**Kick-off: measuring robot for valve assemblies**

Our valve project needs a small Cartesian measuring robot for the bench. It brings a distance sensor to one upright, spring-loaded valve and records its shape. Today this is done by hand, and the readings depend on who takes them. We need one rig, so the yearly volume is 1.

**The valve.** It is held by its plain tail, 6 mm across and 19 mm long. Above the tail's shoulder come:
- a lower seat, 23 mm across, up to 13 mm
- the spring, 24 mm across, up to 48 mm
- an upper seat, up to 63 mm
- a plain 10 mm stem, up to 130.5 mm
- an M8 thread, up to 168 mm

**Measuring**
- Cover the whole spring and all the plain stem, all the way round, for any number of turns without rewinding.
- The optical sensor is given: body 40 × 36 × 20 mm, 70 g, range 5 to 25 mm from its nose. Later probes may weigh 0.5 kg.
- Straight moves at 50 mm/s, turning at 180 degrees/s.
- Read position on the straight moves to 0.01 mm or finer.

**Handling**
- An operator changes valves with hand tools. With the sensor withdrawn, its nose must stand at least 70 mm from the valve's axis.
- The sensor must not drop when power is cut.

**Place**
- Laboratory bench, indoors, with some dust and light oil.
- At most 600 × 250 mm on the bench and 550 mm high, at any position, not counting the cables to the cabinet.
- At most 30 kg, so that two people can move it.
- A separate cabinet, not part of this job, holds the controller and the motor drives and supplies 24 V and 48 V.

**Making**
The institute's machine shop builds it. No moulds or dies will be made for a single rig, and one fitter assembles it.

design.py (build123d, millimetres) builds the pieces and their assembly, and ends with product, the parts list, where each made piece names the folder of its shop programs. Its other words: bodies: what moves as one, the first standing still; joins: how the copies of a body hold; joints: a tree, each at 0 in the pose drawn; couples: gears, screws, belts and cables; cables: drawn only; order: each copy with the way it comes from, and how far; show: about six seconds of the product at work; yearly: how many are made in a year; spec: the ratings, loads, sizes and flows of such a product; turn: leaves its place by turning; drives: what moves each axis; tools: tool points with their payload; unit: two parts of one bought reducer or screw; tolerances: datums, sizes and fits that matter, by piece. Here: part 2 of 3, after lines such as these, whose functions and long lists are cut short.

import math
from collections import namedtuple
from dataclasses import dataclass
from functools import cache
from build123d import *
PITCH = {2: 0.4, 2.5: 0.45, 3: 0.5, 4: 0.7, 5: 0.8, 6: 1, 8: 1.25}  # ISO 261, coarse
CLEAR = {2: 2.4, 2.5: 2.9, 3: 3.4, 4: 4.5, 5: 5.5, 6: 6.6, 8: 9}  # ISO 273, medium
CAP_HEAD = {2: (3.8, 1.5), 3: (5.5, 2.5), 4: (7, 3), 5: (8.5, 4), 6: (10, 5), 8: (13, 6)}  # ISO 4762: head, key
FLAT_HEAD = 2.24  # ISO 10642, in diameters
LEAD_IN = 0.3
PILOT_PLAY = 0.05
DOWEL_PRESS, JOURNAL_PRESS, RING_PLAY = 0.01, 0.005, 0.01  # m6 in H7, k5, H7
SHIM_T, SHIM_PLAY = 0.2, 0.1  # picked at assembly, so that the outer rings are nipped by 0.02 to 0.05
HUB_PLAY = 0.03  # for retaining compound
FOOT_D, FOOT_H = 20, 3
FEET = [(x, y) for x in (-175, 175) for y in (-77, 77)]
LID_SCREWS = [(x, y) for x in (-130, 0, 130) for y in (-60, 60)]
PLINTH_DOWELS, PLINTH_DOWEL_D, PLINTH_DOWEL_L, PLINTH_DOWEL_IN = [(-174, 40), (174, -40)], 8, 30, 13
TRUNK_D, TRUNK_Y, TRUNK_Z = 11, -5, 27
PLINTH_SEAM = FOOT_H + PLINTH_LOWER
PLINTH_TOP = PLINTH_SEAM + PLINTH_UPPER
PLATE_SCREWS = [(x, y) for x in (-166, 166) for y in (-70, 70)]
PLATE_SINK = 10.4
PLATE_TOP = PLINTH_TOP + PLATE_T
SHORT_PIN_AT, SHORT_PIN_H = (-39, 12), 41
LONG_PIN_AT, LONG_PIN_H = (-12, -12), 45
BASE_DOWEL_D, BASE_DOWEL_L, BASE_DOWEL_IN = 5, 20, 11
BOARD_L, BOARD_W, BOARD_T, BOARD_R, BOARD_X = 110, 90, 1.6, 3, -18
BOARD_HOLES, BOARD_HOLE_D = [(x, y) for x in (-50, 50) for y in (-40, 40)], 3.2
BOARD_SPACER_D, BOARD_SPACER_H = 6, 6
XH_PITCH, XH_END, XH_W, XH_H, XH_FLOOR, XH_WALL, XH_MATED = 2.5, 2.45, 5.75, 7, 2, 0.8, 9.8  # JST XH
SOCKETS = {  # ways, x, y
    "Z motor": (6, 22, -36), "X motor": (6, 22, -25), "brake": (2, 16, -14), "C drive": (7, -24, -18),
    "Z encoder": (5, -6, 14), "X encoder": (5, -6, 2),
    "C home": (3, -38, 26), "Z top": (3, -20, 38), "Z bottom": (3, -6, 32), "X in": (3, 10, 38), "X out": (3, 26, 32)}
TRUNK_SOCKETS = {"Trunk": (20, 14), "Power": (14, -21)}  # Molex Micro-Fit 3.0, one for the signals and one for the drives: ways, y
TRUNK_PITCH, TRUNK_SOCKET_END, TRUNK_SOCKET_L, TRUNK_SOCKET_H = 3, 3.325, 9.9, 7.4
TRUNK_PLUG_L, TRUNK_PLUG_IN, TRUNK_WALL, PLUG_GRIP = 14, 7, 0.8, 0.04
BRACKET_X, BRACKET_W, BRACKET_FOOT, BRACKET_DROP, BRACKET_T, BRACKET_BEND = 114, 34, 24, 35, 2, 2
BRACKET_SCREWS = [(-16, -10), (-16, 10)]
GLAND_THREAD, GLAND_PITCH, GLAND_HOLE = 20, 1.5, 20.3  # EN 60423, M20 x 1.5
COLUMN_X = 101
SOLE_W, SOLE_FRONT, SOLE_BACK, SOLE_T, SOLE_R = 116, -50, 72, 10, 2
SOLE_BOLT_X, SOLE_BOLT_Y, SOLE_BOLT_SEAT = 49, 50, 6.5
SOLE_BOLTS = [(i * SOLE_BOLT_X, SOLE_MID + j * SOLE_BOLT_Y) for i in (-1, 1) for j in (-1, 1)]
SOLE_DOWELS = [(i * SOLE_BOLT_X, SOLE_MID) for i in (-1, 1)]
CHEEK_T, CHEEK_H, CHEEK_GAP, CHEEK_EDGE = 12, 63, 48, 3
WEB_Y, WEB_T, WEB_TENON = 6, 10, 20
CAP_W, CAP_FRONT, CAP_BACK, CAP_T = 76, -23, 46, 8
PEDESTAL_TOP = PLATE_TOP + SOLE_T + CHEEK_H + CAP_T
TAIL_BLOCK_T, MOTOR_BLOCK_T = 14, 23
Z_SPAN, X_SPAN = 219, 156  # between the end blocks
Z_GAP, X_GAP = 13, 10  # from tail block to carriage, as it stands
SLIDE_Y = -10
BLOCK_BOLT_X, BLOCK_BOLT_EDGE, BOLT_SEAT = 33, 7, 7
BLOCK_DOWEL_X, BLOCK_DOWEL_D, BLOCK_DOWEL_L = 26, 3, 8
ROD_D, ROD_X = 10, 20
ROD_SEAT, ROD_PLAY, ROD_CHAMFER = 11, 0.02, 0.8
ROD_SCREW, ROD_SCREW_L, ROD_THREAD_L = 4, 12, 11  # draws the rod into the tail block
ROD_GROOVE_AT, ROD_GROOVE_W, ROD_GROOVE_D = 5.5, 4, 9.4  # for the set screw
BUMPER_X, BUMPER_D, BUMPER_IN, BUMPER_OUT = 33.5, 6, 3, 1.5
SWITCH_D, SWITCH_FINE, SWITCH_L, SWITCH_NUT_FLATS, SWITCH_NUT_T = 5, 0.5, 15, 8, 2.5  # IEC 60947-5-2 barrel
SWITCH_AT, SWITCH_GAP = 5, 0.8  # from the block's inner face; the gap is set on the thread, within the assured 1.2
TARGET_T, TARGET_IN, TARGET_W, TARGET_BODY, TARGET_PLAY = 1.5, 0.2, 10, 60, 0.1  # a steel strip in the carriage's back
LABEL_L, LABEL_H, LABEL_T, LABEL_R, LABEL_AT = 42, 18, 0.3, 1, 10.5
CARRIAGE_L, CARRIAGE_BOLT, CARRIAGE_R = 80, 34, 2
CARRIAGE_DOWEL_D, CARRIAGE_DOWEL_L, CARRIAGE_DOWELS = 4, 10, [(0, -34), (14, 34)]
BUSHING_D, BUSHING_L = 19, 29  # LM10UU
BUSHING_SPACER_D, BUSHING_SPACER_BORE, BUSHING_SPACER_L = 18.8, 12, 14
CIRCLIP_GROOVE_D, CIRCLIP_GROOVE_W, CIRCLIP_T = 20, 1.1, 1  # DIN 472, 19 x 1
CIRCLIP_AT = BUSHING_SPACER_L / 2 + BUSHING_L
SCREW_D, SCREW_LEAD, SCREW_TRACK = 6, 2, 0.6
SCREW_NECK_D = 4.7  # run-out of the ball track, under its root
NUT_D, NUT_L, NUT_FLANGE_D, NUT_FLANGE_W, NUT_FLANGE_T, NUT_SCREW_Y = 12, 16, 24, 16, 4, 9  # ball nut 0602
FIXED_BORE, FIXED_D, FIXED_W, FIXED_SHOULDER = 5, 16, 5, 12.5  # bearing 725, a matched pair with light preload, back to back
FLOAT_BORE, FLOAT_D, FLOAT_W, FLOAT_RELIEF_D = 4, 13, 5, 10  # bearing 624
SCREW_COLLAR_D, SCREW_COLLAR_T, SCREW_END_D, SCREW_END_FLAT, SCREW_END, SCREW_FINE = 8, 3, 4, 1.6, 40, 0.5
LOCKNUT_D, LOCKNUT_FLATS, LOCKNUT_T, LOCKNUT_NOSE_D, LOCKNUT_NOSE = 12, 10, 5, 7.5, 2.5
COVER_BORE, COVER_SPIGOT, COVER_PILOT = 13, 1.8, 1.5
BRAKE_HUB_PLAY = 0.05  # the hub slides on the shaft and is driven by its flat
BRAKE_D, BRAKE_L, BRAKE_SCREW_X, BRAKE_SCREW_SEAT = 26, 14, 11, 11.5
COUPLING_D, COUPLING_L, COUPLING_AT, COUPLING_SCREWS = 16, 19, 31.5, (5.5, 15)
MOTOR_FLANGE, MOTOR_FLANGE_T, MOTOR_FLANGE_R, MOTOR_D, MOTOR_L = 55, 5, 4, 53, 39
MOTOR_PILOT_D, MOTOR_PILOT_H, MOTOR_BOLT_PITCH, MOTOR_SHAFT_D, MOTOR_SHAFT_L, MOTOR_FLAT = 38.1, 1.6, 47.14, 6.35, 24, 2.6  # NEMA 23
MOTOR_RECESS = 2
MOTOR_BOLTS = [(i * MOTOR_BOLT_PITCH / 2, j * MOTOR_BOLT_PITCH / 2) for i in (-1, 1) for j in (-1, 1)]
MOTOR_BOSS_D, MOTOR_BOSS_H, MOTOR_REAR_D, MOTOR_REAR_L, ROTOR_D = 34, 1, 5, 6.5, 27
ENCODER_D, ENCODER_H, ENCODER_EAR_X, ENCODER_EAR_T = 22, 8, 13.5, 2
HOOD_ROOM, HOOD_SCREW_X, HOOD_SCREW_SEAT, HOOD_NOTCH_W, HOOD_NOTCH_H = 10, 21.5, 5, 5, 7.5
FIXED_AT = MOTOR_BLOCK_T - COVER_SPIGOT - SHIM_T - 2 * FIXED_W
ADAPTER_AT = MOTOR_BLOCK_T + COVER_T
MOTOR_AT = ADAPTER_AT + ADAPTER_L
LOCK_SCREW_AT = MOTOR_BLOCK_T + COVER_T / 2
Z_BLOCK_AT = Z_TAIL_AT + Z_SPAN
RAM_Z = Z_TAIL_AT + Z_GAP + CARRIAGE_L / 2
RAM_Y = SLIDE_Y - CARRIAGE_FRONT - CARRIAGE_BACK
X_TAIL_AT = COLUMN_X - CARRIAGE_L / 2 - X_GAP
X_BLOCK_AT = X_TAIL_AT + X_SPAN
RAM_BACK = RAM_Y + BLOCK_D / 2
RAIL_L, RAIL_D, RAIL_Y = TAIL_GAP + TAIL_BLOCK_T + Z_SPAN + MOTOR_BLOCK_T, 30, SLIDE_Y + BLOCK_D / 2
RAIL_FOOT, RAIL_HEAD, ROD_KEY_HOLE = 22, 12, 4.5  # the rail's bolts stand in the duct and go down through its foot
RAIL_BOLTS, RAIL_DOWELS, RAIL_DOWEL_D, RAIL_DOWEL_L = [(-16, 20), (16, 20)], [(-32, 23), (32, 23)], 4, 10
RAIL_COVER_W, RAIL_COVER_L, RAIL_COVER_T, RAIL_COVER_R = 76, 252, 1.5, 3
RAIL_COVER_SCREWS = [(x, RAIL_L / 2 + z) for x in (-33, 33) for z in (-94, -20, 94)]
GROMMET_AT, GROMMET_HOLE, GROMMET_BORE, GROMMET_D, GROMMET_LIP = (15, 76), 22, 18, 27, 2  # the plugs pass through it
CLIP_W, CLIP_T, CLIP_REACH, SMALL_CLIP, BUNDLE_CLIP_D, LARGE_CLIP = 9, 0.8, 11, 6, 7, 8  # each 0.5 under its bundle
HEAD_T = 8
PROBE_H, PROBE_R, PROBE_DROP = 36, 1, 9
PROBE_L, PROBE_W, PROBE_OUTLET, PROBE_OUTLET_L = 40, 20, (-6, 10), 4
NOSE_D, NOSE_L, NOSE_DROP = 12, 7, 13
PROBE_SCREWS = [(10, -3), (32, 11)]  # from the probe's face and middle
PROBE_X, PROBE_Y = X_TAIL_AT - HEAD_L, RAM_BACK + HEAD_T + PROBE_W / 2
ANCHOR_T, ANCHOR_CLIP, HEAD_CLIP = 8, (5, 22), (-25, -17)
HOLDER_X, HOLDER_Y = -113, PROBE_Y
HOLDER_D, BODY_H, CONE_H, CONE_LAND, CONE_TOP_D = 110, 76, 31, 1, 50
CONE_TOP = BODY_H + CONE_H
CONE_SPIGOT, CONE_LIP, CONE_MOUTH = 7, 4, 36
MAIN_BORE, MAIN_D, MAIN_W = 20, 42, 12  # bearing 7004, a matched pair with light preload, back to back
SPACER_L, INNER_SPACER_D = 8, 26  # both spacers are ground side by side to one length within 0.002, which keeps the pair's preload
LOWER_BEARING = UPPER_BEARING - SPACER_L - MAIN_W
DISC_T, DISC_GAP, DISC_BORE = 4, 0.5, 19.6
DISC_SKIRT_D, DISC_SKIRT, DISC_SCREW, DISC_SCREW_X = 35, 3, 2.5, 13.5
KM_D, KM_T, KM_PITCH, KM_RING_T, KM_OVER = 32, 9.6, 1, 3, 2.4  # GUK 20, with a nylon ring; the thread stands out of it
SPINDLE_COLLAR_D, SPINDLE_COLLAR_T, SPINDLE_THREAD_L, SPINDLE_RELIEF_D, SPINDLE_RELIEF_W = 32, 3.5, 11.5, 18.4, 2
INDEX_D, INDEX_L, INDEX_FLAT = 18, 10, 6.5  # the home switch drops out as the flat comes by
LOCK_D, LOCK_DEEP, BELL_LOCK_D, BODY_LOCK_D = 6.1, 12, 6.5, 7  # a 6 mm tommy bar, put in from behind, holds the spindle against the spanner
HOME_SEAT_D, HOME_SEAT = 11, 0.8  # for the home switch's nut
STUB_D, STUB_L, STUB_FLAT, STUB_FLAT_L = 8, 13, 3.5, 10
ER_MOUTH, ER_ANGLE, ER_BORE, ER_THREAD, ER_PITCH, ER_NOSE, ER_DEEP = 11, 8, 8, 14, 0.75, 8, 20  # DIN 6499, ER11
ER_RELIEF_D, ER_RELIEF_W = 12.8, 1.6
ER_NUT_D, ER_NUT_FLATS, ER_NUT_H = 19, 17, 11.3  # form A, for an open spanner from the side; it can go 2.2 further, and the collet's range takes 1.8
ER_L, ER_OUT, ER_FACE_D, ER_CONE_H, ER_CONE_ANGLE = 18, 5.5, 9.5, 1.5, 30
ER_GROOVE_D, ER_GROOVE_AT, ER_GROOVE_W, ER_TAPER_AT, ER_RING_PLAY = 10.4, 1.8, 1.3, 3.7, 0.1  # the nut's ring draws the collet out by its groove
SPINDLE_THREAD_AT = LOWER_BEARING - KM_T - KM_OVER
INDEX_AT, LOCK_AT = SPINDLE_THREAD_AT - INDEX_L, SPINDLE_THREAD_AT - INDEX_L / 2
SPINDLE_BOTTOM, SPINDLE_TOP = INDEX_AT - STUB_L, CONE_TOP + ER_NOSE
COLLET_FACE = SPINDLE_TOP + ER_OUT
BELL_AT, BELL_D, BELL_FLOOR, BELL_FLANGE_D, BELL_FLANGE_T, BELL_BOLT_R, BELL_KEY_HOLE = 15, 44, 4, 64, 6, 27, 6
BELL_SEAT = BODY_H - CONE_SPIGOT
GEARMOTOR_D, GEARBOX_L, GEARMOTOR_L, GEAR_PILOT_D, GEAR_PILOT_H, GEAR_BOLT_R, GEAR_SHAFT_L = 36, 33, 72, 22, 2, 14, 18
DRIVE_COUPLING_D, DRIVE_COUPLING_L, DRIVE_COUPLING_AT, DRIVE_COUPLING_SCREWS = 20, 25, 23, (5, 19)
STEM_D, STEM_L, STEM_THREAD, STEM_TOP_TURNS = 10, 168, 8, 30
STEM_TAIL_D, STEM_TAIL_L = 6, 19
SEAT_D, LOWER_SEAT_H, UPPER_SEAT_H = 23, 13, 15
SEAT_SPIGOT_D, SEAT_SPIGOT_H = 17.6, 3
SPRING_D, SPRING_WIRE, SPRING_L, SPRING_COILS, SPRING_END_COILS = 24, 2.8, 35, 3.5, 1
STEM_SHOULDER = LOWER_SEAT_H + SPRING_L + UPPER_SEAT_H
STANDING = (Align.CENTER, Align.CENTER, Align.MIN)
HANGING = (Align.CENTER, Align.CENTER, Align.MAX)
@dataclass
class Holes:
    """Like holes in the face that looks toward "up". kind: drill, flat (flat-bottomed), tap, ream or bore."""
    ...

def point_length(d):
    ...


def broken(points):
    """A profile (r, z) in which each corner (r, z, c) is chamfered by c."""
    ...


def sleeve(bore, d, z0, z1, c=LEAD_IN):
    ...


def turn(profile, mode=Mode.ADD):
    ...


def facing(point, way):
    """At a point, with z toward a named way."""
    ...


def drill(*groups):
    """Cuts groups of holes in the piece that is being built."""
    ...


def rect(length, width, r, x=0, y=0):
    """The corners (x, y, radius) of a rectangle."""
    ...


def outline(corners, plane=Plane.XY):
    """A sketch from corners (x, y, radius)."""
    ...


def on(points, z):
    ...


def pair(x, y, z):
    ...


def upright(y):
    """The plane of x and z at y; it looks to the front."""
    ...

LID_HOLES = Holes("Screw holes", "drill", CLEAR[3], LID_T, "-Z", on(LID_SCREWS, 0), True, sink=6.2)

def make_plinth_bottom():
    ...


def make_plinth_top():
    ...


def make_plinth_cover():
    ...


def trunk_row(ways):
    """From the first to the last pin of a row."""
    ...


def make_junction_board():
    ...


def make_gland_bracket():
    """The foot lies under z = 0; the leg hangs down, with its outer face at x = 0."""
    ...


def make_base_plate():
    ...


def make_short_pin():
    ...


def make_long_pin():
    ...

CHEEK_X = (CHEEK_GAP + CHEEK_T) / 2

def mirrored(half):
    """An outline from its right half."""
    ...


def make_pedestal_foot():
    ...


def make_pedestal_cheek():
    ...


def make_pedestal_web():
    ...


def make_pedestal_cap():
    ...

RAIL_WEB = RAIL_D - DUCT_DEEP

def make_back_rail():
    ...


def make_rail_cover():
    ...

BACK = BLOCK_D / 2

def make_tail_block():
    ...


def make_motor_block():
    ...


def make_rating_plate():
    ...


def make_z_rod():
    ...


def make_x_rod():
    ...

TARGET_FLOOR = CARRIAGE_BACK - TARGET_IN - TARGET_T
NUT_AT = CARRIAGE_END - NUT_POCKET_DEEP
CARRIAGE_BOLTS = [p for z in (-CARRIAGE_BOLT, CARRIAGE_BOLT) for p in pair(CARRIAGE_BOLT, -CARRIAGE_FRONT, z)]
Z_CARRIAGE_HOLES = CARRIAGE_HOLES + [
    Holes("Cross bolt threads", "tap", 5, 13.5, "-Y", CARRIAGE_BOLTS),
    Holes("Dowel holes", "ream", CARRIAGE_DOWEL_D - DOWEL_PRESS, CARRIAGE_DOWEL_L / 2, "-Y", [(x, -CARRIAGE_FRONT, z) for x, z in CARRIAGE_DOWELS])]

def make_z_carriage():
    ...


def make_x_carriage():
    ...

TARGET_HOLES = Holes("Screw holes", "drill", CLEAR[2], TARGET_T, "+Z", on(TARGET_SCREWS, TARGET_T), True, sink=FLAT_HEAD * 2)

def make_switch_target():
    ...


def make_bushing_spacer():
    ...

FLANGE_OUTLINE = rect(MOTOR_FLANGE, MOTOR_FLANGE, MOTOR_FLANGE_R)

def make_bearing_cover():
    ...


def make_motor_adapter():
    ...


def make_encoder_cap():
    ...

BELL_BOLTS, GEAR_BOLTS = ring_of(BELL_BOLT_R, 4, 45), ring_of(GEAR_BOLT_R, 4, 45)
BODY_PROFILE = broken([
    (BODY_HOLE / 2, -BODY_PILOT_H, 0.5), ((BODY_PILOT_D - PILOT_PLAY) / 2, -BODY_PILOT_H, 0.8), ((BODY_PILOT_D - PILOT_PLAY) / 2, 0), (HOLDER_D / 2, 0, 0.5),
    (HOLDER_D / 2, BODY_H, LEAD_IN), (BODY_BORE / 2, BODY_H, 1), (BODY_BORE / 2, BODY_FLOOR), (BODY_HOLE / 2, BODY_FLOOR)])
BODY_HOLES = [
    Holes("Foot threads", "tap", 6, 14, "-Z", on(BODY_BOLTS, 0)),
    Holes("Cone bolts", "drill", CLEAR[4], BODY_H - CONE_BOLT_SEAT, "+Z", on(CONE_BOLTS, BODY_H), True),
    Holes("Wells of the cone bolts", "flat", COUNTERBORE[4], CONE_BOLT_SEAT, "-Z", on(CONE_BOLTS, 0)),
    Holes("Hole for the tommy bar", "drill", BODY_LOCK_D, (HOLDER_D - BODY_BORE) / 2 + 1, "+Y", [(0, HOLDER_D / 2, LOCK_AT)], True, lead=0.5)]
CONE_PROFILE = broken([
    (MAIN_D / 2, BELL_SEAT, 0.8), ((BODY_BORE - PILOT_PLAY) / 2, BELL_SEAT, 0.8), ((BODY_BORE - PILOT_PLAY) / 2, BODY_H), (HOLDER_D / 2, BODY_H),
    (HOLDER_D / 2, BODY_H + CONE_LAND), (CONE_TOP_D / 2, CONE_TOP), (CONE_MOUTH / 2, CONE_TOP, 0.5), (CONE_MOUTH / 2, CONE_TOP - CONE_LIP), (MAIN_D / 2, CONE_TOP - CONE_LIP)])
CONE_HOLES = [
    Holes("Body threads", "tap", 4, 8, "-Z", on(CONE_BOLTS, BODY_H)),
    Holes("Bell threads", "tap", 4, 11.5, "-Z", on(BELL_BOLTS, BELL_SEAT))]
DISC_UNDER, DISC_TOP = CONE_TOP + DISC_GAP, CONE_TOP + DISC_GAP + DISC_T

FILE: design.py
DISC_PROFILE = broken([
    (SPINDLE_COLLAR_D / 2, CONE_TOP - DISC_SKIRT, LEAD_IN), (DISC_SKIRT_D / 2, CONE_TOP - DISC_SKIRT, LEAD_IN), (DISC_SKIRT_D / 2, DISC_UNDER), (CONE_TOP_D / 2, DISC_UNDER),
    (CONE_TOP_D / 2, DISC_TOP, 0.5), (DISC_BORE / 2, DISC_TOP, LEAD_IN), (DISC_BORE / 2, CONE_TOP), (SPINDLE_COLLAR_D / 2, CONE_TOP)])
DISC_HOLES = [Holes("Screw holes", "drill", CLEAR[DISC_SCREW], DISC_GAP + DISC_T, "+Z", pair(DISC_SCREW_X, 0, DISC_TOP), True, sink=FLAT_HEAD * DISC_SCREW)]
SPINDLE_HOLES = [
    Holes("Disc threads", "tap", DISC_SCREW, CONE_LIP, "+Z", pair(DISC_SCREW_X, 0, CONE_TOP), True, lead=0.1),
    Holes("Hole for the tommy bar", "drill", LOCK_D, LOCK_DEEP, "+Y", [(0, INDEX_FLAT, LOCK_AT)], lead=0.5)]
INDEX_FLAT_TO = SPINDLE_THREAD_AT - 0.5
ER_SLOPE = math.tan(math.radians(ER_ANGLE))
ER_THROAT = SPINDLE_TOP - (ER_MOUTH - ER_BORE) / 2 / ER_SLOPE
SPINDLE_RELIEF_AT = SPINDLE_THREAD_AT + SPINDLE_THREAD_L
SPINDLE_PROFILE = broken([
    (0, SPINDLE_BOTTOM), (STUB_D / 2, SPINDLE_BOTTOM, 0.5), (STUB_D / 2, INDEX_AT), (INDEX_D / 2, INDEX_AT, 0.5), (INDEX_D / 2, SPINDLE_THREAD_AT),
    (MAIN_BORE / 2, SPINDLE_THREAD_AT, 0.8), (MAIN_BORE / 2, CONE_TOP - CONE_LIP),
    (INNER_SPACER_D / 2, CONE_TOP - CONE_LIP), (INNER_SPACER_D / 2, CONE_TOP - SPINDLE_COLLAR_T), ((SPINDLE_COLLAR_D - PILOT_PLAY) / 2, CONE_TOP - SPINDLE_COLLAR_T),
    ((SPINDLE_COLLAR_D - PILOT_PLAY) / 2, CONE_TOP, 0.5), (ER_THREAD / 2, CONE_TOP), (ER_THREAD / 2, SPINDLE_TOP, 0.5),
    (ER_MOUTH / 2, SPINDLE_TOP), (ER_BORE / 2, ER_THROAT), (ER_BORE / 2, SPINDLE_TOP - ER_DEEP), (0, SPINDLE_TOP - ER_DEEP - point_length(ER_BORE))])
SPINDLE_GROOVES = [  # diameter, from, width: two thread reliefs and the wheel's run-out
    (SPINDLE_RELIEF_D, SPINDLE_RELIEF_AT, SPINDLE_RELIEF_W), (MAIN_BORE - 0.6, CONE_TOP - CONE_LIP - SPINDLE_RELIEF_W, SPINDLE_RELIEF_W), (ER_RELIEF_D, CONE_TOP, ER_RELIEF_W)]
INNER_SPACER = sleeve(MAIN_BORE + PILOT_PLAY, INNER_SPACER_D, 0, SPACER_L)
OUTER_SPACER = sleeve(CONE_MOUTH, MAIN_D - 2 * PILOT_PLAY, 0, SPACER_L)
BELL_UNDER, BELL_TOP = BELL_SEAT - BELL_FLANGE_T, LOWER_BEARING - SHIM_T
BELL_PROFILE = broken([
    (GEAR_PILOT_D / 2 + PILOT_PLAY / 2, BELL_AT, LEAD_IN), (BELL_D / 2, BELL_AT, 0.5), (BELL_D / 2, BELL_UNDER), (BELL_FLANGE_D / 2, BELL_UNDER, 0.5), (BELL_FLANGE_D / 2, BELL_SEAT, 0.5),
    ((MAIN_D - PILOT_PLAY) / 2, BELL_SEAT), ((MAIN_D - PILOT_PLAY) / 2, BELL_TOP, 0.5), (CONE_MOUTH / 2, BELL_TOP, LEAD_IN), (CONE_MOUTH / 2, BELL_AT + BELL_FLOOR),
    (GEAR_PILOT_D / 2 + PILOT_PLAY / 2, BELL_AT + BELL_FLOOR)])
BELL_HOLES = [
    Holes("Gearmotor screws", "drill", CLEAR[3], BELL_FLOOR, "-Z", on(GEAR_BOLTS, BELL_AT), True, lead=0),
    Holes("Flange screws", "drill", CLEAR[4], BELL_FLANGE_T, "+Z", on(BELL_BOLTS, BELL_SEAT), True, lead=0),
    Holes("Key holes", "drill", BELL_KEY_HOLE, BELL_D / 6, "-Y", [(0, -BELL_D / 2, DRIVE_COUPLING_AT + z) for z in DRIVE_COUPLING_SCREWS], True, lead=0),
    Holes("Hole for the tommy bar", "drill", BELL_LOCK_D, BELL_D / 6, "+Y", [(0, BELL_D / 2, LOCK_AT)], True, lead=0),
    Holes("Home switch thread", "tap", SWITCH_D, BELL_D / 6, "+X", [(BELL_D / 2, 0, LOCK_AT)], True, (HOME_SEAT_D, HOME_SEAT), lead=0, fine=SWITCH_FINE)]


def make_holder_body():
    with BuildPart() as part:
        turn(BODY_PROFILE)
        drill(*BODY_HOLES)
    return part.part


def make_holder_cone():
    with BuildPart() as part:
        turn(CONE_PROFILE)
        drill(*CONE_HOLES)
    return part.part


def make_holder_disc():
    with BuildPart() as part:
        turn(DISC_PROFILE)
        drill(*DISC_HOLES)
    return part.part


def make_spindle():
    with BuildPart() as part:
        turn(SPINDLE_PROFILE)
        for d, z, width in SPINDLE_GROOVES:
            turn(sleeve(d, MAIN_D, z, z + width, 0), Mode.SUBTRACT)
        with Locations((0, -STUB_FLAT - STUB_D / 2, SPINDLE_BOTTOM)):
            Box(STUB_D, STUB_D, STUB_FLAT_L, align=STANDING, mode=Mode.SUBTRACT)
        with Locations((0, INDEX_FLAT + INDEX_D / 2, INDEX_AT)):
            Box(INDEX_D, INDEX_D, INDEX_FLAT_TO - INDEX_AT, align=STANDING, mode=Mode.SUBTRACT)
        drill(*SPINDLE_HOLES)
    return part.part


def make_inner_spacer():
    with BuildPart() as part:
        turn(INNER_SPACER)
    return part.part


def make_outer_spacer():
    with BuildPart() as part:
        turn(OUTER_SPACER)
    return part.part


def make_motor_bell():
    with BuildPart() as part:
        turn(BELL_PROFILE)
        drill(*BELL_HOLES)
    return part.part


# ---------------------------------------------------------------- the workpiece: a valve, as its supplier sends it
def threaded(d, pitch, deep, start, turns):
    """A right-handed thread that shows, from start upward."""
    with BuildSketch(Plane.XY.offset(start)) as across:
        Circle(d / 2)
        with Locations((-1, 0)):
            Circle(d / 2 + 1 - deep, mode=Mode.INTERSECT)
    end = across.sketch.face()
    flanks = Solid.extrude_linear_with_rotation(end, (0, 0, start), (0, 0, pitch), 360).faces().filter_by(GeomType.PLANE, reverse=True)
    return Solid(Shell([end, end.moved(Pos(0, 0, turns * pitch)), *[f.moved(Pos(0, 0, k * pitch)) for k in range(turns) for f in flanks]]))


def valve_stem():
    neck = STEM_L - STEM_TOP_TURNS * PITCH[STEM_THREAD]
    top = threaded(STEM_THREAD, PITCH[STEM_THREAD], 0.6 * PITCH[STEM_THREAD], neck, STEM_TOP_TURNS)
    with BuildPart() as part:
        turn(broken([(0, -STEM_TAIL_L), (STEM_TAIL_D / 2, -STEM_TAIL_L, 0.5), (STEM_TAIL_D / 2, 0), (STEM_THREAD / 2, 0, 0.5), (STEM_THREAD / 2, STEM_SHOULDER),
                     (STEM_D / 2, STEM_SHOULDER), (STEM_D / 2, neck, 0.5), (0, neck)]))
        add(top, clean=False)
    return part.part


def spring_seat(height):
    """The spring bears on z = 0, round the spigot."""
    with BuildPart() as part:
        turn(broken([(STEM_THREAD / 2, -height), (SEAT_D / 2, -height, 0.5), (SEAT_D / 2, 0, LEAD_IN), (SEAT_SPIGOT_D / 2, 0), (SEAT_SPIGOT_D / 2, SEAT_SPIGOT_H, 0.8), (STEM_THREAD / 2, SEAT_SPIGOT_H)]))
    return part.part


def valve_spring():
    """Closed and ground at both ends."""
    r, closed = (SPRING_D - SPRING_WIRE) / 2, SPRING_WIRE + 0.2
    pitch = (SPRING_L - 2 * closed * SPRING_END_COILS) / SPRING_COILS
    total = SPRING_COILS + 2 * SPRING_END_COILS
    height = lambda t: closed * t + (pitch - closed) * min(max(t - SPRING_END_COILS, 0), SPRING_COILS)
    with BuildPart() as part:
        with BuildLine():
            coil = Spline(*[(r * math.cos(2 * math.pi * k / 16), r * math.sin(2 * math.pi * k / 16), height(k / 16)) for k in range(round(16 * total) + 1)])
        with BuildSketch(Plane(coil @ 0, z_dir=coil % 0)):
            Circle(SPRING_WIRE / 2)
        sweep(path=coil)
        Box(2 * SPRING_D, 2 * SPRING_D, SPRING_L, align=STANDING, mode=Mode.INTERSECT)
    return part.part


# ---------------------------------------------------------------- bought: fasteners
def hexagon(flats, z):
    with BuildSketch(Plane.XY.offset(z)) as sketch:
        RegularPolygon(flats / 2, 6, major_radius=False)
    return sketch.sketch


def shank(d, length):
    return [(0, -length), (d / 2, -length, min(0.12 * d, 0.6))]


@cache
def cap_screw(d, length):
    head, key = CAP_HEAD[d]
    with BuildPart() as part:
        turn(broken(shank(d, length) + [(d / 2, 0), (head / 2, 0), (head / 2, d, d / 10), (0, d)]))
        extrude(hexagon(key, d), -0.55 * d, mode=Mode.SUBTRACT)
    return part.part


@cache
def set_screw(d, length):
    with BuildPart() as part:
        turn(broken(shank(d, length) + [(d / 2, 0), (0, 0)]))
        extrude(hexagon(d / 2, 0), -0.39 * length, mode=Mode.SUBTRACT)
    return part.part


@cache
def flat_screw(d, length):
    with BuildPart() as part:
        turn(broken(shank(d, length) + [(d / 2, (1 - FLAT_HEAD) * d / 2), (FLAT_HEAD * d / 2, 0), (0, 0)]))
        extrude(hexagon(2 * d / 3, 0), -0.44 * d, mode=Mode.SUBTRACT)
    return part.part


def cross_recess(d, top):
    with Locations((0, 0, top)):
        for angle in (0, 90):
            Box(d, d / 5, d / 2.5, rotation=(0, 0, angle), align=HANGING, mode=Mode.SUBTRACT)


@cache
def pan_screw(d, length, head=8, height=3.1):
    with BuildPart() as part:
        turn(broken(shank(d, length) + [(d / 2, 0), (head / 2, 0), (head / 2, height), (0, height)]))
        fillet(part.edges().group_by(Axis.Z)[-1], 0.55 * height)
        cross_recess(d, height)
    return part.part


@cache
def wood_screw(d, length):
    with BuildPart() as part:
        turn([(0, -length), (0.04 * d, -length), (d / 2, 1.2 * d - length), (d / 2, -d / 2), (d, 0), (0, 0)])
        cross_recess(d, 0)
    return part.part


@cache
def hex_nut(d, flats, height):
    with BuildPart() as part:
        extrude(hexagon(flats, 0), height)
        turn(broken([(d / 2, 0), (0.59 * flats, 0, height / 6), (0.59 * flats, height, height / 6), (d / 2, height)]), Mode.INTERSECT)
    return part.part


@cache
def dowel(d, length):
    with BuildPart() as part:
        Cylinder(d / 2, length, align=STANDING)
        chamfer(part.edges().filter_by(GeomType.CIRCLE), d / 10)
    return part.part


@cache
def tube(bore, d, length):
    with BuildPart() as part:
        turn(sleeve(bore, d, 0, length, 0))
    return part.part


@cache
def rubber_foot():
    with BuildPart() as part:
        Cone(0.42 * FOOT_D, FOOT_D / 2, FOOT_H, align=HANGING)
    return part.part


@cache
def bumper():
    with BuildPart() as part:
        turn(broken([(0, -BUMPER_OUT), (BUMPER_D / 2 + 0.1, -BUMPER_OUT, 0.5), (BUMPER_D / 2 + 0.1, BUMPER_IN, 0.5), (0, BUMPER_IN)]))
    return part.part


@cache
def circlip():
    with BuildPart() as part:
        with BuildSketch():
            Circle(CIRCLIP_GROOVE_D / 2)
            with Locations((0, 0.3)):
                Circle(8.1, mode=Mode.SUBTRACT)
            with Locations((-2.9, 7.3), (2.9, 7.3)):
                Circle(1.7)
                Circle(0.75, mode=Mode.SUBTRACT)
            with Locations((0, CIRCLIP_GROOVE_D / 2)):
                Rectangle(3, 8, mode=Mode.SUBTRACT)
        extrude(amount=CIRCLIP_T)
    return part.part


# ---------------------------------------------------------------- bought: bearings and drives
@cache
def inner_ring(bore, d, width):
    with BuildPart() as part:
        turn(sleeve(bore, bore + 0.32 * (d - bore), 0, width, 0.2))
    return part.part


@cache
def outer_ring(bore, d, width):
    """With its balls and both seals."""
    ring, lip = (d - 0.32 * (d - bore)) / 2, (bore + 0.32 * (d - bore)) / 2 + 0.05
    with BuildPart() as part:
        turn(broken([(lip, 0.3), (ring, 0.3), (ring, 0), (d / 2, 0, 0.3), (d / 2, width, 0.3), (ring, width), (ring, width - 0.3), (lip, width - 0.3)]))
    return part.part


@cache
def ball_bushing():
    with BuildPart() as part:
        turn(sleeve(ROD_D + 0.04, BUSHING_D, 0, BUSHING_L))
        for z in (3.5, BUSHING_L - 4.8):
            turn(sleeve(BUSHING_D - 1, BUSHING_D + 1, z, z + 1.3, 0), Mode.SUBTRACT)
    return part.part


def shaft_flat(distance, z0, z1, side):
    """Takes off all that lies beyond a flat toward side x Y."""
    with Locations((0, side * (distance + 2), z0)):
        Box(8, 4, z1 - z0, align=STANDING, mode=Mode.SUBTRACT)


def ball_screw(span):
    """Right-handed, with machined ends; z = 0 at the motor block's inner face. The track runs out at the tail, where the nut goes on."""
    collar = FIXED_AT - SCREW_COLLAR_T
    turns = int((span + collar - 1) // SCREW_LEAD)
    neck = turns * SCREW_LEAD - span
    track = threaded(SCREW_D, SCREW_LEAD, SCREW_TRACK, -span, turns)  # the gothic arch of the ball track is drawn as a wave
    tail, journal = -span - FLOAT_W - 1, (FLOAT_BORE + JOURNAL_PRESS) / 2
    with BuildPart() as part:
        turn(broken([(0, neck), (SCREW_NECK_D / 2, neck), (SCREW_NECK_D / 2, collar), (SCREW_COLLAR_D / 2, collar), (SCREW_COLLAR_D / 2, FIXED_AT), (FIXED_BORE / 2, FIXED_AT),
                     (FIXED_BORE / 2, ADAPTER_AT + 1, 0.3), (SCREW_END_D / 2, ADAPTER_AT + 1), (SCREW_END_D / 2, SCREW_END, 0.3), (0, SCREW_END)]))
        shaft_flat(SCREW_END_FLAT, SCREW_END - 7, SCREW_END, -1)
        turn(broken([(0, tail), (journal, tail, 0.5), (journal, -span), (0, -span)]))
        add(track, clean=False)
    return part.part


@cache
def ball_nut():
    """The flange bears on z = 0."""
    with BuildPart() as part:
        with BuildSketch():
            Circle(NUT_FLANGE_D / 2)
            Rectangle(NUT_FLANGE_W, NUT_FLANGE_D - 0.2, mode=Mode.INTERSECT)
            with Locations((0, -NUT_SCREW_Y), (0, NUT_SCREW_Y)):
                Circle(CLEAR[3] / 2, mode=Mode.SUBTRACT)
        extrude(amount=NUT_FLANGE_T)
        Cylinder(NUT_D / 2, NUT_L - NUT_FLANGE_T, align=HANGING)
        Hole(SCREW_D / 2 + 0.05)
    return part.part


@cache
def locknut():
    """Its nose bears on z = 0."""
    top = LOCKNUT_NOSE + LOCKNUT_T
    with BuildPart() as part:
        turn([(FIXED_BORE / 2, 0), (LOCKNUT_NOSE_D / 2, 0), (LOCKNUT_NOSE_D / 2, LOCKNUT_NOSE), (LOCKNUT_D / 2, LOCKNUT_NOSE), (LOCKNUT_D / 2, top), (FIXED_BORE / 2, top)])
        Box(LOCKNUT_FLATS, 2 * LOCKNUT_D, top, align=STANDING, mode=Mode.INTERSECT)
        with Locations((0, 0, top - LOCKNUT_T / 2)):
            Cylinder(2.5 / 2, 2 * LOCKNUT_D, rotation=(90, 0, 0), mode=Mode.SUBTRACT)
    return part.part


@cache
def coupling(d, length, bores, screws, sides, thread):
    """A slit beam coupling with one set screw for each shaft."""
    with BuildPart() as part:
        turn(broken([(bores[0] / 2, 0, LEAD_IN), (d / 2, 0, 0.5), (d / 2, length, 0.5), (bores[1] / 2, length, LEAD_IN), (bores[1] / 2, length / 2), (bores[0] / 2, length / 2)]))
        for k in (-1, 0, 1):
            with Locations((d / 5 * (-1) ** k, 0, sum(screws) / 2 + 1.5 * k)):
                Box(d, d, 0.5, mode=Mode.SUBTRACT)
        for z, side in zip(screws, sides):
            with Locations((0, side * d / 2, z)):
                Cylinder(thread / 2, d, rotation=(90, 0, 0), mode=Mode.SUBTRACT)
    return part.part


@cache
def motor_case():
    """The flange bears on z = 0."""
    rear = MOTOR_L + MOTOR_BOSS_H
    with BuildPart() as part:
        extrude(outline(FLANGE_OUTLINE), MOTOR_FLANGE_T)
        Cylinder(MOTOR_D / 2, MOTOR_L, align=STANDING)
        Cylinder(MOTOR_BOSS_D / 2, rear, align=STANDING)
        Cylinder(MOTOR_PILOT_D / 2, MOTOR_PILOT_H, align=HANGING)
        turn([(0, -MOTOR_PILOT_H), (MOTOR_SHAFT_D / 2 + 0.03, -MOTOR_PILOT_H), (MOTOR_SHAFT_D / 2 + 0.03, 8), (ROTOR_D / 2 + 0.2, 8), (ROTOR_D / 2 + 0.2, MOTOR_L - 8),
              (MOTOR_REAR_D / 2 + 0.03, MOTOR_L - 8), (MOTOR_REAR_D / 2 + 0.03, rear), (0, rear)], Mode.SUBTRACT)
        drill(Holes("Flange", "drill", CLEAR[4], MOTOR_FLANGE_T, "-Z", on(MOTOR_BOLTS, 0), True, lead=0),
              Holes("Cap", "tap", 3, 6.5, "+Z", pair(HOOD_SCREW_X, 0, MOTOR_L), lead=0),
              Holes("Encoder", "tap", 2, 5, "+Z", pair(ENCODER_EAR_X, 0, rear), lead=0))
    return part.part


@cache
def motor_rotor():
    end = MOTOR_L + MOTOR_BOSS_H + MOTOR_REAR_L
    with BuildPart() as part:
        turn(broken([(0, -MOTOR_SHAFT_L), (MOTOR_SHAFT_D / 2, -MOTOR_SHAFT_L, LEAD_IN), (MOTOR_SHAFT_D / 2, 8.1), (ROTOR_D / 2, 8.1), (ROTOR_D / 2, MOTOR_L - 8.1),
                     (MOTOR_REAR_D / 2, MOTOR_L - 8.1), (MOTOR_REAR_D / 2, end, LEAD_IN), (0, end)]))
        shaft_flat(MOTOR_FLAT, -MOTOR_SHAFT_L, -MOTOR_RECESS - 0.5, 1)
    return part.part


def brake_stator():
    with BuildPart() as part:
        turn([(6, 0), (BRAKE_D / 2, 0), (BRAKE_D / 2, BRAKE_L), (6, BRAKE_L), (6, 12), (9, 12), (9, 10), (6, 10)])
        drill(Holes("Screws", "drill", 2.3, BRAKE_L, "+Z", pair(BRAKE_SCREW_X, 0, BRAKE_L), True, (4.4, BRAKE_L - BRAKE_SCREW_SEAT), lead=0))
    return part.part


def brake_rotor():
    with BuildPart() as part:
        turn([(0, 4), (5.5, 4), (5.5, 10.1), (8.7, 10.1), (8.7, 11.9), (5.5, 11.9), (5.5, 13), (0, 13)])
        with BuildSketch():
            Circle((MOTOR_SHAFT_D + BRAKE_HUB_PLAY) / 2)
            with Locations((0, MOTOR_FLAT + BRAKE_HUB_PLAY / 2 + 2)):
                Rectangle(8, 4, mode=Mode.SUBTRACT)
        extrude(amount=BRAKE_L, mode=Mode.SUBTRACT)
        turn([(0, 11.5), (2.2, 11.5), (3.7, 13), (0, 13)], Mode.SUBTRACT)  # lead-in for the shaft
    return part.part


@cache
def encoder_case():
    with BuildPart() as part:
        with BuildSketch():
            SlotCenterToCenter(2 * ENCODER_EAR_X, 5)
            with Locations(*pair(ENCODER_EAR_X, 0, 0)):
                Circle(1.15, mode=Mode.SUBTRACT)
        extrude(amount=ENCODER_EAR_T)
        Cylinder(ENCODER_D / 2, ENCODER_H, align=STANDING)
        turn([(0, 0), (3, 0), (3, 1), (9.5, 1), (9.5, ENCODER_H - 1), (0, ENCODER_H - 1)], Mode.SUBTRACT)
    return part.part


@cache
def encoder_disc():
    bore = (MOTOR_REAR_D + HUB_PLAY) / 2
    with BuildPart() as part:
        turn([(bore, 1.3), (4.5, 1.3), (4.5, 5), (9, 5), (9, 6), (bore, 6)])
    return part.part


def gearmotor_case():
    """The mounting face is z = 0; gearbox, motor and encoder hang below it."""
    r, bore = GEARMOTOR_D / 2, STUB_D / 2 + 0.03
    with BuildPart() as part:
        turn(broken([(0, -GEARMOTOR_L), (r - 3, -GEARMOTOR_L, 1), (r - 3, 9 - GEARMOTOR_L), (r - 0.5, 9 - GEARMOTOR_L), (r - 0.5, -GEARBOX_L), (r, -GEARBOX_L), (r, 0, 0.5),
                     (GEAR_PILOT_D / 2, 0), (GEAR_PILOT_D / 2, GEAR_PILOT_H, LEAD_IN), (bore, GEAR_PILOT_H), (bore, -10), (11, -10), (11, -15), (0, -15)]))
        drill(Holes("Face", "tap", 3, 7, "+Z", on(GEAR_BOLTS, 0), lead=0))
    return part.part


def gearmotor_output():
    with BuildPart() as part:
        turn(broken([(0, -14.9), (10.8, -14.9), (10.8, -10.1), (STUB_D / 2, -10.1), (STUB_D / 2, GEAR_SHAFT_L, 0.5), (0, GEAR_SHAFT_L)]))
        shaft_flat(STUB_FLAT, GEAR_SHAFT_L - STUB_FLAT_L, GEAR_SHAFT_L, -1)
    return part.part


def slotted_nut():
    """It bears on z = KM_T; the nylon ring is rolled in at the outer end."""
    with BuildPart() as part:
        turn(broken([(MAIN_BORE / 2, 0), (KM_D / 2 - 2, 0, 1), (KM_D / 2 - 2, KM_RING_T), (KM_D / 2, KM_RING_T), (KM_D / 2, KM_T - 1.7), (INNER_SPACER_D / 2, KM_T), (MAIN_BORE / 2, KM_T)]))
        with PolarLocations(KM_D / 2, 4):
            Box(3.8, 4, KM_T, align=STANDING, mode=Mode.SUBTRACT)
    return part.part


COLLET_HEAD = ER_FACE_D / 2 + ER_CONE_H * math.tan(math.radians(ER_CONE_ANGLE))
COLLET_CONE = [(COLLET_HEAD, -ER_CONE_H), (ER_FACE_D / 2, 0)]


def collet():
    """Its face is z = 0; the nut has closed its jaws on the stem."""
    grip, groove = STEM_TAIL_D / 2, ER_GROOVE_D / 2
    taper = [(ER_MOUTH / 2 + (ER_OUT - z) * ER_SLOPE, -z) for z in (ER_L, ER_TAPER_AT)]
    with BuildPart() as part:
        turn([(grip, -ER_L), *taper, (groove, -ER_GROOVE_AT - ER_GROOVE_W), (groove, -ER_GROOVE_AT), (COLLET_HEAD, -ER_GROOVE_AT), *COLLET_CONE, (grip, 0)])
        for k in range(4):
            with Locations((0, 0, -ER_L + (-3 if k % 2 else 3))):
                Box(2 * ER_MOUTH, 0.4, ER_L, rotation=(0, 0, 45 * k), align=STANDING, mode=Mode.SUBTRACT)
    return part.part


ER_RING_TOP, ER_RING_UNDER = -ER_GROOVE_AT - ER_RING_PLAY, ER_RING_PLAY - ER_GROOVE_AT - ER_GROOVE_W


def collet_nut():
    room, ring = COLLET_HEAD + 2 * ER_RING_PLAY, ER_GROOVE_D / 2 + ER_RING_PLAY  # the eccentric extraction ring is drawn round
    with BuildPart() as part:
        turn(broken([(ER_THREAD / 2, -ER_NUT_H), (ER_NUT_D / 2, -ER_NUT_H, 0.5), (ER_NUT_D / 2, 0, 1), *COLLET_CONE[::-1], (room, -ER_CONE_H),
                     (room, ER_RING_TOP), (ring, ER_RING_TOP), (ring, ER_RING_UNDER), (ER_THREAD / 2, ER_RING_UNDER)]))
        extrude(hexagon(ER_NUT_FLATS, 0).rotate(Axis.Z, 30), -ER_NUT_H, mode=Mode.INTERSECT)
    return part.part


# ---------------------------------------------------------------- bought: electrics
@cache
def limit_switch():
    """Its face is z = 0, and its lead leaves at the top."""
    with BuildPart() as part:
        Cylinder(SWITCH_D / 2, SWITCH_L, align=STANDING)
        chamfer(part.edges().filter_by(GeomType.CIRCLE), LEAD_IN)
    return part.part


def probe():
    """Its face is x = 0, and it looks toward -x."""
    with BuildPart() as part:
        extrude(outline(rect(PROBE_L, PROBE_H, PROBE_R, PROBE_L / 2), Plane.XZ), PROBE_W / 2, both=True)
        with Locations(facing((0, 0, PROBE_DROP - NOSE_DROP), "-X")):
            Cylinder(NOSE_D / 2, NOSE_L, align=STANDING)
        fillet(part.edges().group_by(Axis.X)[0], 0.4 * NOSE_D)
        with Locations(facing((PROBE_L, *PROBE_OUTLET), "+X")):
            Cone(4, 3, PROBE_OUTLET_L, align=STANDING)
        drill(Holes("Screws", "drill", CLEAR[3], PROBE_W, "+Y", [(x, PROBE_W / 2, z) for x, z in PROBE_SCREWS], True, lead=0))
    return part.part


def header_length(ways):
    return (ways - 1) * XH_PITCH + 2 * XH_END


@cache
def socket(ways):
    with BuildPart() as part:
        Box(header_length(ways), XH_W, XH_H, align=STANDING)
        with Locations((0, 0, XH_FLOOR)):
            Box(header_length(ways) - 2 * XH_WALL, XH_W - 2 * XH_WALL, XH_H, align=STANDING, mode=Mode.SUBTRACT)
        with Locations((0, XH_W / 2, XH_FLOOR)):
            Box(1.2, 3 * XH_WALL, XH_H, align=STANDING, mode=Mode.SUBTRACT)
    return part.part


@cache
def plug(ways):
    with BuildPart() as part:
        with Locations((0, 0, XH_FLOOR)):
            Box(header_length(ways) - 2 * XH_WALL + PLUG_GRIP, XH_W - 2 * XH_WALL + PLUG_GRIP, XH_MATED - XH_FLOOR, align=STANDING)
        with Locations((0, XH_W / 2 - XH_WALL, XH_FLOOR)):
            Box(1, 2 * XH_WALL, XH_MATED - XH_FLOOR, align=STANDING)  # key
    return part.part


def trunk_mouth(ways, wall):
    """Two cut corners key the plug."""
    side = trunk_row(ways) / 2 + TRUNK_SOCKET_END - wall
    return mirrored([(side - 1.5, wall, 0), (side, wall + 1.5, 0), (side, TRUNK_SOCKET_H - wall, 0)])


def trunk_socket(ways):
    """Its mouth is x = 0."""
    with BuildPart() as part:
        Box(TRUNK_SOCKET_L, trunk_row(ways) + 2 * TRUNK_SOCKET_END, TRUNK_SOCKET_H, align=(Align.MAX, Align.CENTER, Align.MIN))
        extrude(outline(trunk_mouth(ways, TRUNK_WALL), Plane.YZ), -TRUNK_PLUG_IN, mode=Mode.SUBTRACT)
    return part.part


def trunk_plug(ways):
    with BuildPart() as part:
        extrude(outline(trunk_mouth(ways, TRUNK_WALL - PLUG_GRIP / 2), Plane.YZ.offset(-TRUNK_PLUG_IN)), TRUNK_PLUG_L)
    return part.part


def gland():
    with BuildPart() as part:
        turn(broken([(0, -7), (GLAND_THREAD / 2, -7, 0.5), (GLAND_THREAD / 2, 22, 3), (0, 22)]))
        extrude(hexagon(22, 0), 4)
        extrude(hexagon(22, 8), 9)
        Hole(TRUNK_D / 2)
    return part.part

def grommet():
    t, r, lip = RAIL_COVER_T, GROMMET_D / 2, GROMMET_LIP
    with BuildPart() as part:
        turn(broken([(GROMMET_BORE / 2, -lip, 0.8), (r, -lip, 1), (r, 0), (GROMMET_HOLE / 2, 0), (GROMMET_HOLE / 2, t), (r, t), (r, t + lip, 1), (GROMMET_BORE / 2, t + lip, 0.8)]))
    return part.part


def cable_clip(d):
    """Its screw is at the origin, in the tab that lies on y = 0; the cables run along z."""
    r = d / 2 + CLIP_T
    with BuildPart() as part:
        with BuildSketch():
            with Locations((CLIP_REACH, r)):
                Circle(r)
            with Locations((-4, 0)):
                Rectangle(CLIP_REACH + 4, 2 * CLIP_T, align=Align.MIN)
            with Locations((CLIP_REACH, r)):
                Circle(d / 2, mode=Mode.SUBTRACT)
        extrude(amount=CLIP_W / 2, both=True)
        drill(Holes("Screw", "drill", CLEAR[3], 2 * CLIP_T, "-Y", [(0, 0, 0)], True, lead=0))
    return part.part


# ---------------------------------------------------------------- places
Slide = namedtuple("Slide", "at tail carriage span way")  # frames of the motor block, the tail block and the carriage
FLIP = Rot(0, 180, 0)


def slide(at, span, gap, way):
    return Slide(at, at * Pos(0, 0, -span) * FLIP, at * Pos(0, 0, gap + CARRIAGE_L / 2 - span), span, way)


Z = slide(Pos(COLUMN_X, SLIDE_Y, Z_BLOCK_AT), Z_SPAN, Z_GAP, (0, 0, 1))
X = slide(Pos(X_BLOCK_AT, RAM_Y, RAM_Z) * Rot(0, 90, 0), X_SPAN, X_GAP, (1, 0, 0))
SLIDES = (Z, X)
ENDS = [(end, t - BLOCK_BOLT_EDGE) for s in SLIDES for end, t in ((s.tail, TAIL_BLOCK_T), (s.at, MOTOR_BLOCK_T))]  # each block's frame and bolt row
PEDESTAL = Pos(COLUMN_X, 0, PLATE_TOP)
RAIL = Pos(COLUMN_X, RAIL_Y, PEDESTAL_TOP)
RAIL_COVER = RAIL * Pos(0, RAIL_D + RAIL_COVER_T, 0) * Rot(90, 0, 0)
CLIP_SCREWS = RAIL_COVER_SCREWS[1::3]
BUNDLE_CLIP, RAIL_CLIP = (RAIL * Pos(x, RAIL_D + RAIL_COVER_T, z) * way for (x, z), way in zip(CLIP_SCREWS, (Pos(), FLIP)))
HOLDER = Pos(HOLDER_X, HOLDER_Y, PLATE_TOP)
VALVE = HOLDER * Pos(0, 0, COLLET_FACE)
HEAD, ANCHOR = Pos(X_TAIL_AT, RAM_BACK, RAM_Z), Pos(X_BLOCK_AT, RAM_BACK, RAM_Z)
HEAD_CLIP_AT, ANCHOR_CLIP_AT = HEAD * Pos(HEAD_CLIP[0], HEAD_T, HEAD_CLIP[1]), ANCHOR * Pos(ANCHOR_CLIP[0], ANCHOR_T, ANCHOR_CLIP[1])
TARGET = Pos(0, TARGET_FLOOR, 0) * Rot(-90, 0, 0)
SWITCHES = [end * facing((0, TARGET_FLOOR + TARGET_T + SWITCH_GAP, SWITCH_AT), "+Y") for end, _ in ENDS]
SWITCH_NUTS = [end * facing((0, BACK + wall, SWITCH_AT), "+Y") for (end, _), wall in zip(ENDS, (RAIL_WEB, RAIL_WEB, HEAD_T, ANCHOR_T))]
HOME_SWITCH, HOME_NUT = (HOLDER * facing((x, 0, LOCK_AT), "+X") for x in (INDEX_D / 2 + SWITCH_GAP, BELL_D / 2 - HOME_SEAT))
PROBE = Pos(PROBE_X, PROBE_Y, RAM_Z - PROBE_DROP)
BOARD = Pos(BOARD_X, 0, PLINTH_TOP - BOARD_SPACER_H) * Rot(180, 0, 0)  # parts downward
TRUNK_AT = {name: BOARD * Pos(BOARD_L / 2, y, BOARD_T) for name, (_, y) in TRUNK_SOCKETS.items()}
BRACKET = Pos(BRACKET_X, TRUNK_Y, PLINTH_TOP)
GLAND = facing((BRACKET_X, TRUNK_Y, TRUNK_Z), "+X")
ENCODER_AT = MOTOR_AT + MOTOR_L + MOTOR_BOSS_H


def sockets_of(ways):
    return [BOARD * Pos(x, y, BOARD_T) for n, x, y in SOCKETS.values() if n == ways]


if __name__ == "__main__":
    tail_block, motor_block, spacer, z_rod, x_rod = make_tail_block(), make_motor_block(), make_bushing_spacer(), make_z_rod(), make_x_rod()
    cover, adapter, encoder_cap, rating_plate, cheek = make_bearing_cover(), make_motor_adapter(), make_encoder_cap(), make_rating_plate(), make_pedestal_cheek()
    target, (signal_ways, _), (power_ways, _) = make_switch_target(), *TRUNK_SOCKETS.values()
    fixed, floating, main = (FIXED_BORE, FIXED_D, FIXED_W), (FLOAT_BORE, FLOAT_D, FLOAT_W), (MAIN_BORE, MAIN_D, MAIN_W)
    assembly = Compound(children=[
        Pos(0, 0, FOOT_H) * make_plinth_bottom(),  # Plinth bottom-1
        Pos(0, 0, PLINTH_SEAM) * make_plinth_top(),  # Plinth top-1
        *[Pos(x, y, PLINTH_SEAM + PLINTH_DOWEL_IN - PLINTH_DOWEL_L) * dowel(PLINTH_DOWEL_D, PLINTH_DOWEL_L) for x, y in PLINTH_DOWELS],  # Plinth dowel
        *[Pos(x, y, FOOT_H) * rubber_foot() for x, y in FEET],  # Foot
        Pos(0, 0, FOOT_H) * make_plinth_cover(),  # Plinth cover-1
        *[facing((x, y, FOOT_H + (LID_HOLES.sink - 6) / 2), "-Z") * wood_screw(3, 12) for x, y in LID_SCREWS],  # Plinth cover screw
        Pos(0, 0, PLATE_TOP) * make_base_plate(),  # Base plate-1
        *[Pos(x, y, PLATE_TOP - (PLATE_SINK - 10) / 2) * wood_screw(5, 60) for x, y in PLATE_SCREWS],  # Plate screw
        Pos(*SHORT_PIN_AT, PLATE_TOP) * make_short_pin(),  # Short pin-1
        Pos(*LONG_PIN_AT, PLATE_TOP) * make_long_pin(),  # Long pin-1

        BOARD * make_junction_board(),  # Junction board-1
        *[BOARD * Pos(x, y, -BOARD_SPACER_H) * tube(BOARD_HOLE_D, BOARD_SPACER_D, BOARD_SPACER_H) for x, y in BOARD_HOLES],  # Board spacer
        *[BOARD * Pos(x, y, BOARD_T) * cap_screw(3, 16) for x, y in BOARD_HOLES],  # Board screw
        *[at * socket(2) for at in sockets_of(2)],  # Brake socket
        *[at * socket(3) for at in sockets_of(3)],  # Switch socket
        *[at * socket(6) for at in sockets_of(6)],  # Motor socket
        *[at * socket(5) for at in sockets_of(5)],  # Encoder socket
        *[at * socket(7) for at in sockets_of(7)],  # Gearmotor socket
        *[at * plug(2) for at in sockets_of(2)],  # Brake plug
        *[at * plug(3) for at in sockets_of(3)],  # Switch plug
        *[at * plug(6) for at in sockets_of(6)],  # Motor plug
        *[at * plug(5) for at in sockets_of(5)],  # Encoder plug
        *[at * plug(7) for at in sockets_of(7)],  # Gearmotor plug
        TRUNK_AT["Trunk"] * trunk_socket(signal_ways),  # Trunk socket-1
        TRUNK_AT["Trunk"] * trunk_plug(signal_ways),  # Trunk plug-1
        TRUNK_AT["Power"] * trunk_socket(power_ways),  # Power socket-1
        TRUNK_AT["Power"] * trunk_plug(power_ways),  # Power plug-1
        BRACKET * make_gland_bracket(),  # Gland bracket-1
        *[BRACKET * facing((x, y, -BRACKET_T), "-Z") * cap_screw(4, 10) for x, y in BRACKET_SCREWS],  # Bracket screw
        GLAND * gland(),  # Gland-1
        GLAND * Pos(0, 0, -BRACKET_T - 3) * hex_nut(GLAND_THREAD, 24, 3),  # Gland nut-1

        PEDESTAL * make_pedestal_foot(),  # Pedestal foot-1
        *[PEDESTAL * Location(Plane.YZ.offset(i * CHEEK_X - CHEEK_T / 2)) * Pos(0, SOLE_T, 0) * cheek for i in (-1, 1)],  # Pedestal cheek
        PEDESTAL * Location(upright(WEB_Y + WEB_T)) * Pos(0, SOLE_T, 0) * make_pedestal_web(),  # Pedestal web-1
        PEDESTAL * Pos(0, 0, SOLE_T + CHEEK_H) * make_pedestal_cap(),  # Pedestal cap-1
        *[PEDESTAL * Pos(x, y, SOLE_T - SOLE_BOLT_SEAT) * cap_screw(6, 16) for x, y in SOLE_BOLTS],  # Pedestal bolt
        *[PEDESTAL * Pos(x, y, -BASE_DOWEL_IN) * dowel(BASE_DOWEL_D, BASE_DOWEL_L) for x, y in SOLE_DOWELS],  # Pedestal dowel
        RAIL * make_back_rail(),  # Back rail-1
        *[RAIL * Pos(x, y, RAIL_FOOT) * cap_screw(8, RAIL_FOOT + CAP_T) for x, y in RAIL_BOLTS],  # Rail bolt
        *[RAIL * Pos(x, y, -RAIL_DOWEL_L / 2) * dowel(RAIL_DOWEL_D, RAIL_DOWEL_L) for x, y in RAIL_DOWELS],  # Rail dowel
        RAIL_COVER * make_rail_cover(),  # Rail cover-1
        *[RAIL * facing((x, RAIL_D + RAIL_COVER_T + 2 * CLIP_T * ((x, z) in CLIP_SCREWS), z), "+Y") * cap_screw(3, 8) for x, z in RAIL_COVER_SCREWS],  # Rail cover screw
        RAIL_COVER * Pos(*GROMMET_AT) * grommet(),  # Grommet-1
        RAIL_CLIP * cable_clip(SMALL_CLIP),  # Rail clip-1
        BUNDLE_CLIP * cable_clip(BUNDLE_CLIP_D),  # Bundle clip-1

        *[s.tail * tail_block for s in SLIDES],  # Tail block
        *[s.at * motor_block for s in SLIDES],  # Motor block
        *[s.at * Location(upright(-BACK)) * Pos(0, LABEL_AT) * rating_plate for s in SLIDES],  # Rating plate
        *[end * facing(p, "-Y") * cap_screw(5, 35) for end, row in ENDS[:2] for p in pair(BLOCK_BOLT_X, BOLT_SEAT - BACK, row)],  # Z block bolt
        *[end * facing(p, "-Y") * cap_screw(5, 30) for end, row in ENDS[2:] for p in pair(BLOCK_BOLT_X, BOLT_SEAT - BACK, row)],  # X block bolt
        *[end * facing(p, "+Y") * dowel(BLOCK_DOWEL_D, BLOCK_DOWEL_L) for end, row in ENDS for p in pair(BLOCK_DOWEL_X, BACK - BLOCK_DOWEL_L / 2, row)],  # Block dowel
        *[s.tail * Pos(*p) * flat_screw(ROD_SCREW, ROD_SCREW_L) for s in SLIDES for p in pair(ROD_X, 0, TAIL_BLOCK_T)],  # Rod screw
        *[s.at * facing(p, "+Y") * set_screw(4, 10) for s in SLIDES for p in pair(ROD_X, ROD_GROOVE_D / 2 + 10, ROD_SEAT - ROD_GROOVE_AT)],  # Rod set screw
        *[end * Pos(*p) * bumper() for end, _ in ENDS for p in pair(BUMPER_X, 0, 0)],  # Bumper
        *[at * limit_switch() for at in SWITCHES],  # Limit switch
        *[at * hex_nut(SWITCH_D, SWITCH_NUT_FLATS, SWITCH_NUT_T) for at in (*SWITCH_NUTS, HOME_NUT)],  # Switch nut
        *[Z.at * Pos(*p) * z_rod for p in pair(ROD_X, 0, -Z_SPAN - ROD_SEAT)],  # Z rod
        *[X.at * Pos(*p) * x_rod for p in pair(ROD_X, 0, -X_SPAN - ROD_SEAT)],  # X rod

        Z.carriage * make_z_carriage(),  # Z carriage-1
        X.carriage * make_x_carriage(),  # X carriage-1
        *[X.carriage * facing((x, y + BOLT_SEAT, z), "-Y") * cap_screw(5, 35) for x, y, z in CARRIAGE_BOLTS],  # Cross bolt
        *[Z.carriage * facing((x, y + CARRIAGE_DOWEL_L / 2, z), "-Y") * dowel(CARRIAGE_DOWEL_D, CARRIAGE_DOWEL_L) for x, y, z in Z_CARRIAGE_HOLES[-1].at],  # Cross dowel
        *[s.carriage * Pos(*p) * spacer for s in SLIDES for p in pair(ROD_X, 0, 0)],  # Bushing spacer
        *[s.carriage * end * Pos(*p) * ball_bushing() for s in SLIDES for end in (FLIP, Pos()) for p in pair(ROD_X, 0, BUSHING_SPACER_L / 2)],  # Ball bushing
        *[s.carriage * end * Pos(*p) * circlip() for s in SLIDES for end in (FLIP, Pos()) for p in pair(ROD_X, 0, CIRCLIP_AT)],  # Circlip
        *[s.carriage * TARGET * target for s in SLIDES],  # Switch target
        *[s.carriage * TARGET * Pos(*p) * flat_screw(2, 6) for s in SLIDES for p in TARGET_HOLES.at],  # Target screw
        Z.at * ball_screw(Z_SPAN),  # Z ball screw-1
        X.at * ball_screw(X_SPAN),  # X ball screw-1
        Z.carriage * Pos(0, 0, NUT_AT) * ball_nut(),  # Z ball nut-1
        X.carriage * Pos(0, 0, NUT_AT) * ball_nut(),  # X ball nut-1
        *[s.carriage * Pos(0, j * NUT_SCREW_Y, NUT_AT + NUT_FLANGE_T) * cap_screw(3, 10) for s in SLIDES for j in (-1, 1)],  # Ball nut screw

        *[s.tail * inner_ring(*floating) for s in SLIDES],  # Floating inner ring
        *[s.tail * outer_ring(*floating) for s in SLIDES],  # Floating outer ring
        *[s.at * Pos(0, 0, FIXED_AT + k * FIXED_W) * inner_ring(*fixed) for s in SLIDES for k in (0, 1)],  # Fixed inner ring
        *[s.at * Pos(0, 0, FIXED_AT + k * FIXED_W) * outer_ring(*fixed) for s in SLIDES for k in (0, 1)],  # Fixed outer ring
        *[s.at * Pos(0, 0, FIXED_AT + 2 * FIXED_W) * tube(COVER_BORE, FIXED_D - SHIM_PLAY, SHIM_T) for s in SLIDES],  # Screw shim
        *[s.at * Pos(0, 0, FIXED_AT + 2 * FIXED_W) * locknut() for s in SLIDES],  # Locknut
        *[s.at * facing((0, j * (FIXED_BORE / 2 + 3), LOCK_SCREW_AT), way) * set_screw(2.5, 3) for s in SLIDES for j, way in ((-1, "-Y"), (1, "+Y"))],  # Locknut set screw
        *[s.at * Pos(0, 0, MOTOR_BLOCK_T) * cover for s in SLIDES],  # Bearing cover
        *[s.at * Pos(0, 0, COUPLING_AT) * coupling(COUPLING_D, COUPLING_L, (SCREW_END_D, MOTOR_SHAFT_D), COUPLING_SCREWS, (-1, 1), 3) for s in SLIDES],  # Coupling
        *[s.at * facing((0, y, COUPLING_AT + z), way) * set_screw(3, 5) for s in SLIDES for y, z, way in zip((-SCREW_END_FLAT - 5, MOTOR_FLAT + 5), COUPLING_SCREWS, ("-Y", "+Y"))],  # Coupling set screw
